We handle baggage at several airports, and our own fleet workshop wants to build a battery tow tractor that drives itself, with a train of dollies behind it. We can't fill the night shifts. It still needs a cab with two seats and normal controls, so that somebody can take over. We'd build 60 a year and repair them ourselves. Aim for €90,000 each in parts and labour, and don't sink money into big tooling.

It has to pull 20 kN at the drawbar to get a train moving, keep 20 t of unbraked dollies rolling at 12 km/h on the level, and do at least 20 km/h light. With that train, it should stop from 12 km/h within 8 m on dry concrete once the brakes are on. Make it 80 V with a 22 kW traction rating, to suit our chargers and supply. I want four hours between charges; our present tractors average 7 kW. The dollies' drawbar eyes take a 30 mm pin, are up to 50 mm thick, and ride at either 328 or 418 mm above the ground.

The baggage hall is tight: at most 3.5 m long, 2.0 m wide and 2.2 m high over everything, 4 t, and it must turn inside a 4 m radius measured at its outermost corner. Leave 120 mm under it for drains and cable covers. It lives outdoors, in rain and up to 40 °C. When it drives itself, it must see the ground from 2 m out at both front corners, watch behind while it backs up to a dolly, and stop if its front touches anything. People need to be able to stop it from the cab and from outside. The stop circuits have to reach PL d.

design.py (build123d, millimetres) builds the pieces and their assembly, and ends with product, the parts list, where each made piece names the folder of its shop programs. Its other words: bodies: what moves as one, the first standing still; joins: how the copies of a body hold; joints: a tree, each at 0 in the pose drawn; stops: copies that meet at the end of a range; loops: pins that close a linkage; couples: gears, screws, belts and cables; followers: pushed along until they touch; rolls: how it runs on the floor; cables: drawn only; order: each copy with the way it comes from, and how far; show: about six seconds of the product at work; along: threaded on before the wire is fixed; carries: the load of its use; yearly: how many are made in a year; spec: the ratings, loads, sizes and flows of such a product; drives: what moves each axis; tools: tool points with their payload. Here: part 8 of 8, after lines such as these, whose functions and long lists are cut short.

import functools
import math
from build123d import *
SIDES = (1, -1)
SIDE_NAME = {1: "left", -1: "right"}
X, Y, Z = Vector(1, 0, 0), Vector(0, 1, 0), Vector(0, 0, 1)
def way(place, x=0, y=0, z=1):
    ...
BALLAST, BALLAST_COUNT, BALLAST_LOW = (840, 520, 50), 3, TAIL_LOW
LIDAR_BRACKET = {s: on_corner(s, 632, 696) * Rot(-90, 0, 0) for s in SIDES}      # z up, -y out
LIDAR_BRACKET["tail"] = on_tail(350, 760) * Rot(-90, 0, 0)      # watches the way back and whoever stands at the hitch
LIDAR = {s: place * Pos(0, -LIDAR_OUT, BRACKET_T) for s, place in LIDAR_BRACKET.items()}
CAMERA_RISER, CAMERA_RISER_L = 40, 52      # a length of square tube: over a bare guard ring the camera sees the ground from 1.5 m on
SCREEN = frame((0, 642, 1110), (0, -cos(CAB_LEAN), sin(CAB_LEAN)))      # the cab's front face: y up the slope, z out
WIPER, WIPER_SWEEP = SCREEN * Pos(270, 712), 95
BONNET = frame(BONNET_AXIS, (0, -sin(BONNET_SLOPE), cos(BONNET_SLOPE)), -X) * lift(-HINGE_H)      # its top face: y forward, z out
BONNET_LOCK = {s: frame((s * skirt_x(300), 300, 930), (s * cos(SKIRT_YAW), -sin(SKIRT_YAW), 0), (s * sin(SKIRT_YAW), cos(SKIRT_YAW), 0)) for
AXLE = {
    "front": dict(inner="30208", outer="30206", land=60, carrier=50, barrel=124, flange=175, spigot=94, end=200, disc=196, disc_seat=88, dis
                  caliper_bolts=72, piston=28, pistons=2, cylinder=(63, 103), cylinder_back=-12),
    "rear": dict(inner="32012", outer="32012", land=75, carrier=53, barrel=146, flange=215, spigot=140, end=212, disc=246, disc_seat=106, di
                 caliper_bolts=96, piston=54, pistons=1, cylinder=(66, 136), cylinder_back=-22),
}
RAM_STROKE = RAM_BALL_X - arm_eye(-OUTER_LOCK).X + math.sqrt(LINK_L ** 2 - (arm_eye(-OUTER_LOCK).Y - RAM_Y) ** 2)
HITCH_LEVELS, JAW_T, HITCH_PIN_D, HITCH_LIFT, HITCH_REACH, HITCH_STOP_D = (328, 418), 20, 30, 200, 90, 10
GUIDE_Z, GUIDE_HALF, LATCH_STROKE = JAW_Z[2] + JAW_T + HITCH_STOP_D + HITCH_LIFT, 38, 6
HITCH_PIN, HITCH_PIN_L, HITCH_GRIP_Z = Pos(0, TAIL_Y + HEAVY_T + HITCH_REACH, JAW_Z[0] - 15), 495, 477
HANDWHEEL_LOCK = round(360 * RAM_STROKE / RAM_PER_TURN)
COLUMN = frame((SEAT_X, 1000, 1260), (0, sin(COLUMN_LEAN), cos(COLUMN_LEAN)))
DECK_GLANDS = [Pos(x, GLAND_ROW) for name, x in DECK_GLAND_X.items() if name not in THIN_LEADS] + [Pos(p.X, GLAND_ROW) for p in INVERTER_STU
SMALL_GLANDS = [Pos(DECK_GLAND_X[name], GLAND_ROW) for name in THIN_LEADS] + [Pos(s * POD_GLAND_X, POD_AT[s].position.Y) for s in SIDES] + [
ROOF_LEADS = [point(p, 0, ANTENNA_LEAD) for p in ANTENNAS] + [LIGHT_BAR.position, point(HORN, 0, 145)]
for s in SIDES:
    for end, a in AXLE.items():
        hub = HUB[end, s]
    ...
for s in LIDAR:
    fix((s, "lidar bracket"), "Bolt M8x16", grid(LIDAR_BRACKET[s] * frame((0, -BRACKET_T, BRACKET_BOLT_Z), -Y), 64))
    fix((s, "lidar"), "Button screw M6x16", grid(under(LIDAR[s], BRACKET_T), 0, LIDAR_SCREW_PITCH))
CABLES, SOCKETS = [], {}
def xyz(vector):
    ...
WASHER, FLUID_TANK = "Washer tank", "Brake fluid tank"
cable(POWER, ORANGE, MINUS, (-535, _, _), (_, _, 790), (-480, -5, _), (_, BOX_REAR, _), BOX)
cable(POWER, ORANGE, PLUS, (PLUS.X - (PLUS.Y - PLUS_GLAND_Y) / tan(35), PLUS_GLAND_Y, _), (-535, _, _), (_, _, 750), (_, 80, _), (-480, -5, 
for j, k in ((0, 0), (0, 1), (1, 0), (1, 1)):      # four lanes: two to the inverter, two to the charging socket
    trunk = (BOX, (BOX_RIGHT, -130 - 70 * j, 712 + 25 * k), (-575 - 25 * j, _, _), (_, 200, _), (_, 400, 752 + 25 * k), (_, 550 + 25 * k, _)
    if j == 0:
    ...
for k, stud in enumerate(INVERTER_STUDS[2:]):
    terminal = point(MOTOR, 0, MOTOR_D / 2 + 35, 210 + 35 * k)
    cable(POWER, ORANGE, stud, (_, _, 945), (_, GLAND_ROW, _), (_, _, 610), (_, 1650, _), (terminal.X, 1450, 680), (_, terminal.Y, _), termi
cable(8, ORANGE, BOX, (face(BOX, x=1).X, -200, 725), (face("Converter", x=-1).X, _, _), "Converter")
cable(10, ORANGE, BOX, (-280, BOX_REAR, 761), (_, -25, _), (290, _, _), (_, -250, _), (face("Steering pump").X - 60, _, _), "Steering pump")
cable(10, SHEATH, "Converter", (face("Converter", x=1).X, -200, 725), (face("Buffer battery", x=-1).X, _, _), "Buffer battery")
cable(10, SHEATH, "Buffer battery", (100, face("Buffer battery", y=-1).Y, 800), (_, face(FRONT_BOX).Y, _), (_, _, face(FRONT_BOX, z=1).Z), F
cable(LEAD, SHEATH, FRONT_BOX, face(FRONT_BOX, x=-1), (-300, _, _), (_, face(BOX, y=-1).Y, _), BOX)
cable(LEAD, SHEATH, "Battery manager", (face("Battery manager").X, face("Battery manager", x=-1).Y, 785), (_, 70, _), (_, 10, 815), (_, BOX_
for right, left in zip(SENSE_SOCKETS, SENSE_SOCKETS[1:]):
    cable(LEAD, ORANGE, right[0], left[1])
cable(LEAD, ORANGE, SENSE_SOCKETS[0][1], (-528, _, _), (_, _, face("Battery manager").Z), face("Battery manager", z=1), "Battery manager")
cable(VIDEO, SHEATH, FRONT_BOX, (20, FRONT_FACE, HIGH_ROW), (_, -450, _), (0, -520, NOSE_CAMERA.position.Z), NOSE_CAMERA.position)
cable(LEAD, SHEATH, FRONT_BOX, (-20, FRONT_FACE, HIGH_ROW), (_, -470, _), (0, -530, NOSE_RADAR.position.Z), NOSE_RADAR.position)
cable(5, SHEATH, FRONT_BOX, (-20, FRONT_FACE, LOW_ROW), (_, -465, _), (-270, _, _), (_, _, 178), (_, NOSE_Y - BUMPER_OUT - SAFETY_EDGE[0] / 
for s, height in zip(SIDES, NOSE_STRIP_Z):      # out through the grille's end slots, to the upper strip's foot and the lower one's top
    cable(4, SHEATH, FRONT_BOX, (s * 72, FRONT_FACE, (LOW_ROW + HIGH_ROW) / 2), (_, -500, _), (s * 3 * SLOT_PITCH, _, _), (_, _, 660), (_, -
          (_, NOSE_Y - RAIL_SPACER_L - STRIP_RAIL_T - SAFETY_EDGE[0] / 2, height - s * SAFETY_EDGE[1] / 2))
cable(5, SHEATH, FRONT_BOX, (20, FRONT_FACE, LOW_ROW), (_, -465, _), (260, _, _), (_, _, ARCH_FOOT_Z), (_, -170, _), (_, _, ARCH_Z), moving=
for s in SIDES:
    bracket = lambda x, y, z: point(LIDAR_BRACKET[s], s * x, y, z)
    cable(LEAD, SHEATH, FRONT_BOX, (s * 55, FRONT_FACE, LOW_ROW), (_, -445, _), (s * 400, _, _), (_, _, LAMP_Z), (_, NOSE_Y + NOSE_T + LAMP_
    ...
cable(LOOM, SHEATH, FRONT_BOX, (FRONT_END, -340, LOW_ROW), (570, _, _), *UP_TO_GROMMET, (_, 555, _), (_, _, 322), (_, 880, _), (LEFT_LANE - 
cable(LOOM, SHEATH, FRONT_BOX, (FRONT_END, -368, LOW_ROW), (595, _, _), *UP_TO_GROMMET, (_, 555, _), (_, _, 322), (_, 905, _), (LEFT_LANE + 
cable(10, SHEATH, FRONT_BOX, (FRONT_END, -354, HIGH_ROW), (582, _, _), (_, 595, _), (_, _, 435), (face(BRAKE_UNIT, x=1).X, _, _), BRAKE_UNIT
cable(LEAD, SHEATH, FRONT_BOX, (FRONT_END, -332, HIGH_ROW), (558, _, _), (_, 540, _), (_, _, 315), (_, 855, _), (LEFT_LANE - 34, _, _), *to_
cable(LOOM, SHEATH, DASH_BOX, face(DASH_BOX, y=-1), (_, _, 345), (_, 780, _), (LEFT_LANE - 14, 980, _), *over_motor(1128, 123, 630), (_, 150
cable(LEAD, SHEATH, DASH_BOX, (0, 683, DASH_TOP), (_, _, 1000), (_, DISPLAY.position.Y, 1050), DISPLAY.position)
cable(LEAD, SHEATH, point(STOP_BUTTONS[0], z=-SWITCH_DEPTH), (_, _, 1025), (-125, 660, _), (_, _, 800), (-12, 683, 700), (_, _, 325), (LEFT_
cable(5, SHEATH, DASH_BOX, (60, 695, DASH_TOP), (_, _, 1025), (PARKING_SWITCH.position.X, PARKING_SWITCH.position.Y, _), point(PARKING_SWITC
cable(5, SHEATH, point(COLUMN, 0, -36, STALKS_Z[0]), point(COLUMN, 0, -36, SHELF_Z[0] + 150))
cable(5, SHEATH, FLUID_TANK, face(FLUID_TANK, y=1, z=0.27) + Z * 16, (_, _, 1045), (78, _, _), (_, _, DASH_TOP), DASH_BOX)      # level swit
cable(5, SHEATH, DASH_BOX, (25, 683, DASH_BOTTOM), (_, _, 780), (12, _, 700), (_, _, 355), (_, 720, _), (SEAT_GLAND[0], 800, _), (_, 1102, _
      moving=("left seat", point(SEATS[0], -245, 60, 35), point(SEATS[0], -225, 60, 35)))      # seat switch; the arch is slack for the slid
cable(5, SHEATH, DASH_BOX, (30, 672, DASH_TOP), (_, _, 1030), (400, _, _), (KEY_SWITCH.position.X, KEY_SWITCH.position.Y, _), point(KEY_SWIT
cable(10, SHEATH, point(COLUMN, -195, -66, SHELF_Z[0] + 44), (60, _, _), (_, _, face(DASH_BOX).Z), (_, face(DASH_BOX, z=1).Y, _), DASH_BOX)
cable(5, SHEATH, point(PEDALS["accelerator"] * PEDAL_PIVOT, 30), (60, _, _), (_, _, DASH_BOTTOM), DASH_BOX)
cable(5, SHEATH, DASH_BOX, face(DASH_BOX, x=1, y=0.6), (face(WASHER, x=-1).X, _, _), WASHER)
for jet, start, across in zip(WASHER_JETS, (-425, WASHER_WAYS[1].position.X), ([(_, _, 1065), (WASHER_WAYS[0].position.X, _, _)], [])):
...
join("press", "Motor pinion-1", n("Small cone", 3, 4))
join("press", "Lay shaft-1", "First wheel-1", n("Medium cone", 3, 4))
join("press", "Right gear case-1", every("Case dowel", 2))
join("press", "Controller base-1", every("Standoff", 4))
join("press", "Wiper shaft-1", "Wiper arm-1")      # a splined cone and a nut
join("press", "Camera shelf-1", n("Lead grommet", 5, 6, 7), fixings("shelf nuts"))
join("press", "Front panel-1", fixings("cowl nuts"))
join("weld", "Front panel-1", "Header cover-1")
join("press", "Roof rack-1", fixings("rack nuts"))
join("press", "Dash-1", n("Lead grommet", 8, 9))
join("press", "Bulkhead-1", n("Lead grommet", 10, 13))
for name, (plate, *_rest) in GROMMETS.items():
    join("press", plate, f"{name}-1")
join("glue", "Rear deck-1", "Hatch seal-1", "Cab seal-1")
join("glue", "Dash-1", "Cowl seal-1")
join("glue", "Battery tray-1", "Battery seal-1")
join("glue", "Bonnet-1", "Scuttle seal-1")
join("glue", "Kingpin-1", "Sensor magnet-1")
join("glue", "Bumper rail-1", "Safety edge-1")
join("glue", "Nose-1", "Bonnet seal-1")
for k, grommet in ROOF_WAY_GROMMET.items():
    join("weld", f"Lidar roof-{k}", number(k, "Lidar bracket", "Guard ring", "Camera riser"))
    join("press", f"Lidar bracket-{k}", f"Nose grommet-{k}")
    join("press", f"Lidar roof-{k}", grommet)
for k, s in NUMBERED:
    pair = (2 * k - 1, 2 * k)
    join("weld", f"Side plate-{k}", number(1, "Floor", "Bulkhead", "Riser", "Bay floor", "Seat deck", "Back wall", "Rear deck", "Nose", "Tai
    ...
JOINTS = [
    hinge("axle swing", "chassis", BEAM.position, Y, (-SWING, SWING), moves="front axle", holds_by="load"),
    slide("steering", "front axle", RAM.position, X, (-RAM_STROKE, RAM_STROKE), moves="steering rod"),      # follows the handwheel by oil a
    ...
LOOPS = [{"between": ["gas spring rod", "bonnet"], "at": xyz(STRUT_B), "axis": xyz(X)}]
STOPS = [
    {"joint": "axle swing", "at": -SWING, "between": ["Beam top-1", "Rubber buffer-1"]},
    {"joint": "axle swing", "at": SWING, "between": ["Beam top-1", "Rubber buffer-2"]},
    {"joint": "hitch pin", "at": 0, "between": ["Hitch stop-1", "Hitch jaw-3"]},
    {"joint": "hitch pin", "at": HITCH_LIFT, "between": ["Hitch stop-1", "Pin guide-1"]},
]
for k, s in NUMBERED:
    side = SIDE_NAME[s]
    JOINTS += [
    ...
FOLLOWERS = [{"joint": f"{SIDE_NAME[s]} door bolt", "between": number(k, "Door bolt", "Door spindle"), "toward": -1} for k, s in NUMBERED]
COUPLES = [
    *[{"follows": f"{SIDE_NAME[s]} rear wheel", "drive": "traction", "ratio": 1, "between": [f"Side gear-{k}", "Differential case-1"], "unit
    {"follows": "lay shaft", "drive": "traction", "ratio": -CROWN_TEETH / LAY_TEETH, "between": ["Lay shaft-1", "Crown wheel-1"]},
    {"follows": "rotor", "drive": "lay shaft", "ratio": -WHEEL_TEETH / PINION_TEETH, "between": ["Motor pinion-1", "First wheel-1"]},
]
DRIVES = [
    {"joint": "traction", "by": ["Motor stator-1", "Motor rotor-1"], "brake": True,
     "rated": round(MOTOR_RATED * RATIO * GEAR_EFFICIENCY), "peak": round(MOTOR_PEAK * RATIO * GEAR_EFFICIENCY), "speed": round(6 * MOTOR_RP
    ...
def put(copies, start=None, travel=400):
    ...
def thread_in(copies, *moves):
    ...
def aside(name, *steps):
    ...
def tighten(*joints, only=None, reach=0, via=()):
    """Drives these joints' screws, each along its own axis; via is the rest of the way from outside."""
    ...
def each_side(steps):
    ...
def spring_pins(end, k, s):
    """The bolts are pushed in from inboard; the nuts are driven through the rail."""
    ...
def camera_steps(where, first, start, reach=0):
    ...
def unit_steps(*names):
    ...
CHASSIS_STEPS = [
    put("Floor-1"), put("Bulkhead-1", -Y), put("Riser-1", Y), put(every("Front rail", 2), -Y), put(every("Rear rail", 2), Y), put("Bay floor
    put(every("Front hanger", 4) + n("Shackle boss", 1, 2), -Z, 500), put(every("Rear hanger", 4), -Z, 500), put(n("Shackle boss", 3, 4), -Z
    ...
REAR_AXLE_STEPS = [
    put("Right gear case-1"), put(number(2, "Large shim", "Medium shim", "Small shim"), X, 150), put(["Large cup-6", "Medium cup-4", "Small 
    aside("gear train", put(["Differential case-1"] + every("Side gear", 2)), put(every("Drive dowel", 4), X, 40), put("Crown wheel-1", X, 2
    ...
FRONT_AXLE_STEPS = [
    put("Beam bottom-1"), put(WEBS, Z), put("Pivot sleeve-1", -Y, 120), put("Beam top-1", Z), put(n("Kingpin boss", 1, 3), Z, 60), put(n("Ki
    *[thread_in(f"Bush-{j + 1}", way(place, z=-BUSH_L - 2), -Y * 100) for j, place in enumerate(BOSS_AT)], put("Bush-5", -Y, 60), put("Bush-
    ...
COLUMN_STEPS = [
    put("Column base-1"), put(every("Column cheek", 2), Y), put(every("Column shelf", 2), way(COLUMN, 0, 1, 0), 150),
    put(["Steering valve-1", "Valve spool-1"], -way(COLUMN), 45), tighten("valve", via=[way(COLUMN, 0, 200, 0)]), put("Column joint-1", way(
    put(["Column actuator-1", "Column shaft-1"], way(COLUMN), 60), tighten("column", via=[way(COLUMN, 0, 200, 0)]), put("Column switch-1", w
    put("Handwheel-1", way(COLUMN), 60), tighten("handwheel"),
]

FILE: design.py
BATTERY_STEPS = [
    put("Battery tray-1"), put("Left battery end-1", X), put("Right battery end-1", -X), put(every("Module rail", 2), Z), put("Battery rim-1", Z, 30),
    each_side(lambda k, s: put(n("Lifting eye", 2 * k - 1, 2 * k), s * X, 80)), put(every("Battery module", 5), Z), tighten("modules"),
    put(every("Cable gland", 2) + n("Small gland", len(SMALL_GLANDS) + 1) + ["Battery vent-1"], -X, 40), unit_steps("Battery manager"),
    put(every("Busbar", 3) + ["Pack fuse-1"] + every("Cable lug", 2), Z, 60), tighten("terminals"), put("Battery seal-1", Z, 30), put("Battery lid-1", Z, 100), tighten("battery lid"),
]
CAB_STEPS = [
    put("Roof rail-1"), put(every("Roof bow", 3), -X), put("Roof rail-2", -X), put(every("Cab post", 4), -Z), put(every("Front pillar", 2), -Y), put(every("Cab foot", 6), -Z),
    put("Cowl rail-1", way(SCREEN)), put(every("Cowl pad", 2), way(SCREEN)), put(every("Striker", 2), -Y, 40),
    aside("front panel", put("Front panel-1"), tighten("cowl nuts"), put("Header cover-1", way(SCREEN), 30)), put("@front panel", way(SCREEN)), put("Rear panel-1", Y), put("Roof skin-1", Z), put(every("Rack boss", 6), Z),
    aside("camera shelf", put("Camera shelf-1"), tighten("shelf nuts")), put("@camera shelf", -Z),
    each_side(lambda k, s: put(number(k, "Quarter panel", "Mirror pad"), s * X) + put(f"Camera hood-{k}", s * X) + put(f"Hood cap-{k}", Z) + put(f"Quarter gasket-{k}", s * X, 60) + put(f"Quarter pane-{k}", s * X, 60)),
    each_side(lambda k, s: put(f"Lead grommet-{k + 2}", -s * X, 20)), put(n("Lead grommet", 5, 6, 7), Y, 20),
    camera_steps("screen", 3, (0, -1, 0)), thread_in("Roof junction box-1", Y * 20, -Z * 900), tighten("Roof junction box", via=[-Z * 900]), camera_steps("hood", 6, (0, -1, 0)),
    put(every("Rear gasket", 2), Y), put(every("Rear pane", 2), Y), put("Windscreen gasket-1", way(SCREEN)), put("Windscreen-1", way(SCREEN)), put(every("Washer jet", 2), way(SCREEN), 40),
    thread_in(["Wiper motor-1", "Wiper shaft-1"], -way(SCREEN) * 37, -Z * 900), tighten("wiper"), put("Wiper arm-1", way(SCREEN), 40),
]
RACK_STEPS = [
    put("Roof rack-1"), tighten("rack nuts"), put(every("Rack channel", 2), Z), tighten("channels"), put(["Light bar-1"] + every("Light bar lens", 2), Z), tighten("light bar"),
    put("Horn-1", Z), tighten("horn"), put(every("Antenna post", 4), Z), put(every("Antenna", 4), Z), tighten("antennas"),
]
BONNET_STEPS = [
    put("Bonnet-1"), put(every("Bonnet rib", 3), -way(BONNET)), put("Strut lug-1", -way(BONNET)), put("Scuttle seal-1", -way(BONNET), 30), put("Bonnet grip-1", way(BONNET), 60), tighten("bonnet grip"),
    each_side(lambda k, s: put(number(k, "Fixed leaf", "Moving leaf"), way(BONNET), 60)), tighten("bonnet hinges"),
    each_side(lambda k, s: put(number(k, "Bonnet lock", "Bonnet knob"), way(BONNET_LOCK[s]), 60) + tighten((s, "bonnet lock")) + put(f"Bonnet cam-{k}", -way(BONNET_LOCK[s]), 40) + tighten((s, "bonnet cam"))),
    put(["Gas spring-1", "Gas spring rod-1"], -X, 60), put("Shoulder screw-2", -X, 40), tighten("strut lug"), put("Strut foot-1", X, 40), put("Shoulder screw-1", -X, 40),
]


def cab_bolts(k, s):
    """They come in through the doorway."""
    ways = ((0, [Y * 250]), (440, [-s * X * 60, -Y * 300]), (440, [-Y * 570]))
    return [step for j, (reach, via) in enumerate(ways) for step in tighten("cab", only=[3 * k - 3 + j], reach=reach, via=[*via, s * X * 500])]


def door_steps(k, s):
    """The latch and the stay's screw come in through the window."""
    name, out = f"{SIDE_NAME[s]} door leaf", s * X
    return (aside(name, put(f"Door-{k}"), put(f"Waist rib-{k}", -out), put(number(k, "Hinge rib", "Lock rib"), -out), put([f"Stay lug-{k}"] + n("Hinge pad", 2 * k - 1, 2 * k), -out), put([DOOR_GASKET[s], DOOR_SEAL[s]], out, 60),
                  *[put(number(j, "Fixed leaf", "Moving leaf"), out, 60) for j in (2 * k + 1, 2 * k + 2)], tighten((s, "door hinge")))
            + put("@" + name, out) + tighten((s, "door post"))
            + thread_in(f"Shoulder screw-{k + 4}", Z * 30, Vector(0, 250, 330), out * 400) + tighten((s, "stay lug"), via=[Y * 250 - out * 20, Z * 400, out * 400])
            + thread_in(number(k, "Door lock", "Door bolt", "Door spindle"), -out * 60, Vector(0, -200, 350), out * 400) + tighten((s, "door lock"))
            + put(f"Door handle-{k}", out, 40) + tighten((s, "door handle")) + put(f"Door pane-{k}", out, 60))


def bracket_steps(k, s):
    name, out = f"lidar bracket {k}", way(LIDAR_BRACKET[s], 0, -1, 0)
    return aside(name, put(f"Lidar bracket-{k}"), put(f"Lidar roof-{k}", Z), put(f"Camera riser-{k}", Z), put(f"Guard ring-{k}", Z), put(f"Ring strip-{k}", Z) * (s in SIDES), put(ROOF_WAY_GROMMET[k], Z, 20)) + put("@" + name, out) + tighten((s, "lidar bracket")) + put(f"Nose grommet-{k}", out, 25)


def lidar_steps(k, s):
    return put(number(k, "Lidar", "Lidar window"), way(LIDAR[s], 0, -1, 0), 150) + tighten((s, "lidar"))


ORDER = [step for some in [
    *CHASSIS_STEPS,
    put(n("Cable gland", *range(3, 3 + len(DECK_GLANDS))) + every("Small gland", len(SMALL_GLANDS)), -Z, 40), put(every("Pillar grommet", 2), Z, 40),
    thread_in(["Master cylinder-1", "Brake pedal-1"], Y * 215, X * 700), thread_in(["Accelerator sensor-1", "Accelerator pedal-1"], Y * 170, Z * 700),
    *[tighten("pedals", only=range(k - 1, 8, 2), via=[s * X * 25, Y * 190, Z * 700]) for k, s in NUMBERED],
    thread_in("Dash junction box-1", Y * 170, Z * 400), tighten("Dash junction box", reach=170, via=[Z * 400]),
    each_side(lambda k, s: put(number(k, "Door stay", "Door stay rod"), Y, 100) + put(f"Shoulder screw-{k + 2}", -Z, 40)),
    aside("column", *COLUMN_STEPS), thread_in("@column", Y * 170, Z * 700), *[tighten("column bracket", only=only, via=[X * side, Y * 170, Z * 700]) for only, side in (([0, 2], 80), ([1, 3], -130))],
    *[thread_in(f"{name}-1", Y * 210, Z * 400) + tighten(name, reach=210, via=[Z * 400]) for name in (FLUID_TANK, WASHER)],
    thread_in("Hose guard-1", X * 5, Y * 240, X * 400), tighten("hose guard", reach=240, via=[X * 500]),
    thread_in("Column shroud-1", way(COLUMN, 0, 190, 0), -X * 400, Z * 800), tighten("shroud", via=[Y * 150, X * 300, Z * 600]),
    each_side(lambda k, s: put(number(k, "Seat rail", "Seat"), Z)), tighten("seats"), put(n("Rubber buffer", 3, 4) + every("Bump stop", 2), -Z, 40), put(every("Brake union", 2), -Y, 30),
    aside("ballast", put("Ballast tray-1"), *[put(slab, Z, 600) for slab in every("Ballast slab", BALLAST_COUNT)]), put("@ballast", -Z, 600), tighten("ballast tray"),
    aside("hitch", put("Hitch plate-1"), put(every("Hitch jaw", 3) + ["Pin guide-1"], Y), put("Hitch pin-1", Z, 520), put(["Hitch stop-1", "Hitch grip-1"], X, 120), put(number(1, "Latch body", "Latch plunger"), X, 40)),
    put("@hitch", Y), put(every("Hitch rod", 4), Y, 300), tighten("hitch inside", "hitch outside"),
    aside("rear axle", *REAR_AXLE_STEPS), put("@rear axle", -Z, 600), each_side(functools.partial(spring_pins, "rear")),
    aside("front beam", *FRONT_AXLE_STEPS), put("@front beam", -Z, 600), each_side(functools.partial(spring_pins, "front")),
    put(n("Damper cushion", 6, 8), Z, 60), put(n("Cushion washer", 3, 4), Z, 40), tighten("damper rods"),
    put("Parking brake cylinder-1", -Z, 300), tighten("Parking brake cylinder", reach=130, via=[-Z * 500]), put("Brake pressure unit-1", -Z, 400), tighten("Brake pressure unit"),
    each_side(lambda k, s: [step for end in AXLE for step in put(number(k, f"{end.title()} rim", f"{end.title()} tyre"), s * X) + tighten((end, s, "wheel"))]),
    each_side(lambda k, s: put([f"{SIDE_NAME[s].title()} headlamp-1", f"Headlamp lens-{k}"], -Z, 500) + tighten((s, "headlamp"))),
    aside("grille", put("Grille-1"), put(every("Weld stud", 4), Y, 40), put(["Nose camera-1", "Nose radar-1"], -Y, 60), tighten("nose sensors")), put("@grille", -Y), tighten("grille"),
    put(every("Rear lamp", 2) + ["Charge socket-1", "Reversing alarm-1", "Hitch camera-1"], Y, 60), tighten("tail fittings", reach=80, via=[Z * 300]),
    unit_steps("Contactor box", "Converter", "Buffer battery", "Steering pump", "Front junction box", "Computer", "Router", "Inertial unit", "Safety relay"),
    put(number(1, "Inverter", "Heat sink", "Fan"), Z), tighten("Inverter"),
    aside("controller", put("Controller base-1"), put(every("Standoff", 4), Z, 30), put("Controller board-1", Z, 30), tighten("board"), put("Controller cover-1", Z, 60)), put("@controller", Z), tighten("controller"),
    put(["Display-1", "Key switch-1", "Parking switch-1"], Z, 60), tighten("display"), *[put(number(j, "Stop button base", "Stop button"), Z, 60) for j in (1, 2, 3)],
    thread_in(n("Switch nut", 1, 4, 5), -Z * 45, -X * 20, Y * 150, Z * 60), each_side(lambda k, s: thread_in(f"Switch nut-{k + 1}", -Z * 45, -s * X * 200, Z * 300)),
    put("Hatch seal-1", Z), put("Hatch-1", Z), tighten("hatch"),
    put(every("Cab pad", 6), Z), put(["Cowl seal-1", "Cab seal-1"], Z), put(every("Pad sleeve", 6), Z), aside("cab", *CAB_STEPS), put("@cab", Z, 900),
    each_side(cab_bolts), each_side(door_steps),
    each_side(lambda k, s: put(f"Mirror clamp-{k}", s * X, 60) + tighten((s, "mirror")) + put(f"Mirror arm-{k}", -Z, 90) + put(number(k, "Mirror", "Mirror glass"), Z, 100)),
    aside("battery", *BATTERY_STEPS), put("@battery", Z, 600), tighten("battery", reach=500),
    put("Bonnet seal-1", Z), aside("bonnet with its spring", *BONNET_STEPS), thread_in("@bonnet with its spring", -Y * 35, Z * 600), tighten("cowl hinges", "strut foot"),
    aside("bumper", put("Bumper shelf-1"), put("Bumper rail-1", -Z), put("Safety edge-1", -Z)), put("@bumper", -Y), tighten("bumper"),
    each_side(lambda k, s: aside(f"nose strip {k}", put(f"Strip rail-{k}"), put(n("Rail spacer", *range(4 * k - 3, 4 * k + 1)), Y, 60), put(f"Nose strip-{k}", -Y)) + put(f"@nose strip {k}", -Y)), tighten("strip rails"),
    *[bracket_steps(k, s) for k, s in enumerate(LIDAR, 1)], camera_steps("corner", 1, (0, 0, 1), CAMERA_RISER + 20), camera_steps("tail", 10, (0, 0, 1), CAMERA_RISER + 20), *[lidar_steps(k, s) for k, s in enumerate(LIDAR, 1)],
    camera_steps("pod", 8, (0, -1, 0)), each_side(lambda k, s: put(number(k, "Indicator", "Indicator lens"), Z, 60) + tighten((s, "indicator"), via=[-Y * 17, -Z * 800])),
    put(every("Roof grommet", len(ROOF_LEADS)), Z), aside("rack", *RACK_STEPS), put("@rack", Z), tighten("rack"),
] for step in some]

DRAWBAR_PULL = 20000      # the axle's 7.35 kN m give 21.9 kN at the tyres, of which rolling takes 0.7
product = {
    "name": "Driverless electric airport tow tractor",
    "yearly": 60,
    "pieces": PIECES,

    "bodies": BODIES,
    # Screws in tapped holes are of grade 10.9 and go in with threadlocker; gear case, axle flanges, drive flanges, motor plate, motor and the inverter's foot are set in flange sealant; neither is drawn
    "joins": JOINS,
    "joints": JOINTS,
    "stops": STOPS,
    "loops": LOOPS,
    "couples": COUPLES,
    "followers": FOLLOWERS,
    "drives": DRIVES,
    "rolls": {"along": xyz(-Y), "wheels": [[f"{SIDE_NAME[s]} {end} wheel", f"{end.title()} tyre-{k}"] for end in AXLE for k, s in NUMBERED], "driven_by": "left rear wheel"},
    "tools": [{"on": "Hitch pin-1", "at": [0, HITCH_PIN.position.Y, HITCH_LEVELS[0]], "payload_kg": 50}],      # a dolly's drawbar rests in the jaw
    "carries": [{"on": [f"Seat-{k}"], "newtons": 1200} for k, _ in NUMBERED],
    # 80 V, both poles apart from the chassis: the battery (460 Ah, 650 A peak, a 500 A fuse in its middle) feeds the contactor box with its disconnect and 425 A fuse. From it, 70 mm2 cables feed the inverter;
    #   fused leads feed the steering pump (15 A) and the converter (16 A). The inverter (1000 A) drives the traction motor (295 A rated; 850 A for a start, at low speed, when it draws under
    #   650 A from the battery), reads its encoder and runs its own fan.
    # Charging: the socket (250 A) has a contactor of its own. Its pilot contact parts before the power pins do; by the charger lead it tells the controller, which bars travel while a plug is in
    #   and opens that contactor before the plug is out. The same lead takes CAN from the battery manager to the charger.
    # 24 V: the converter (50 A) and the buffer battery feed the front junction box, whose main relay the key switches; only the key's own 2 A feed stays live. The box feeds the brake pressure
    #   unit (17 A), head lamps, indicators, corner lidars, radar and the kingpin's angle sensor, and by the vehicle loom the controller board (20 A).
    # The controller board feeds the computer with its router, inertial unit and tail lidar (2.5 A), the rear lamps, the alarm, the parking brake's valve (1 A), by the dash loom the column actuator (11 A)
    #   with the column switch, the display, parking switch, washer pump and both tracks of the accelerator, and by the roof loom the light bar, horn and wiper (5.5 A). CAN joins it to every drive,
    #   to the column switch and to the battery manager. The board sits in the middle of that bus; the front and the dash junction box each end it with 120 ohm.
    # Lidars and cameras reach the computer by the two sensor looms; those on the pods and the tail have leads of their own. Each antenna has a coax of its own to the router: two for satellites, two for radio.
    # Cells: a chain of sense leads joins the five modules' monitors, and leaves the box by a gland to the battery manager. That reads all 25 cell pairs and the thermistors, has the monitors balance them,
    #   and by its lead to the contactor box takes its supply and CAN, reads the pack's current, and holds both contactors only while every cell is within its limits.
    # The dash junction box's CAN node reads the brake fluid's level switch and the driver's seat switch. Low fluid ends a driverless run with a stop; an empty seat in manual mode cuts traction and
    #   sets the parking brake. A broken lead reads as low, or as empty.
    # Stop: both contacts of each of the three buttons reach the safety relay by a four-core lead of their own, with test pulses; none passes the board. The safety edge, in series with the strips on the nose and the front rings, reaches the relay's 8k2 evaluator
    #   by the front stop cable, and trips it when pressed or cut. The board's watchdog is a further input. One output holds the main contactor, by the front stop cable, which also brings its mirror
    #   contact back. The other (SAFE, which the board reads) enables the inverter, and holds the parking brake and the pressure unit's emergency stop off.
    # Oil: the pump feeds the steering valve, and that the two ends of the cylinder. Each chamber of the tank feeds one circuit of the master cylinder by its own hose; the two circuits pass through the pressure unit
    #   to the four calipers, each by a hose. The pressure unit raises the pedal's pressure fourfold, so that 460 N give 140 bar; without power it lets that pressure through as it is.
    #   It also releases the parking brake's spring, which pulls the rear calipers' levers by two cables.
    #   When the unit's CAN messages stop, or its outlet stays below three quarters of the pressure called for during 0.3 s, the controller board cuts the parking valve's current, which sets that brake.
    # Cables and pipes are clipped to the plates every 300 mm, and hang free where they cross to an axle; the clips aren't drawn
    "cables": CABLES,
    "order": ORDER,
    "show": [
        {"move": {"latch": LATCH_STROKE}, "seconds": 0.2},
        {"move": {"hitch pin": HITCH_LIFT}, "seconds": 0.5},
        {"move": {"traction": -100}, "seconds": 0.9},
        {"move": {"hitch pin": 0}, "seconds": 0.4},
        {"move": {"latch": 0}, "seconds": 0.2},
        {"light": True, "seconds": 0.3},
        {"move": {"traction": 100, "steering": RAM_STROKE, "handwheel": HANDWHEEL_LOCK, "wiper": WIPER_SWEEP}, "seconds": 1.5},
        {"move": {"traction": 300, "steering": -RAM_STROKE, "handwheel": -HANDWHEEL_LOCK, "wiper": 0}, "seconds": 2},
        {"move": {"traction": 400, "steering": 0, "handwheel": 0}, "seconds": 1.2},
    ],
    "spec": {
        "grams": 3600000,
        "volts": 80,
        "watts": 22000,
        "loads": [{"on": "Hitch pin-1", "newtons": DRAWBAR_PULL, "way": xyz(Y), "at": [0, HITCH_PIN.position.Y, HITCH_LEVELS[0]]}],
    },
}
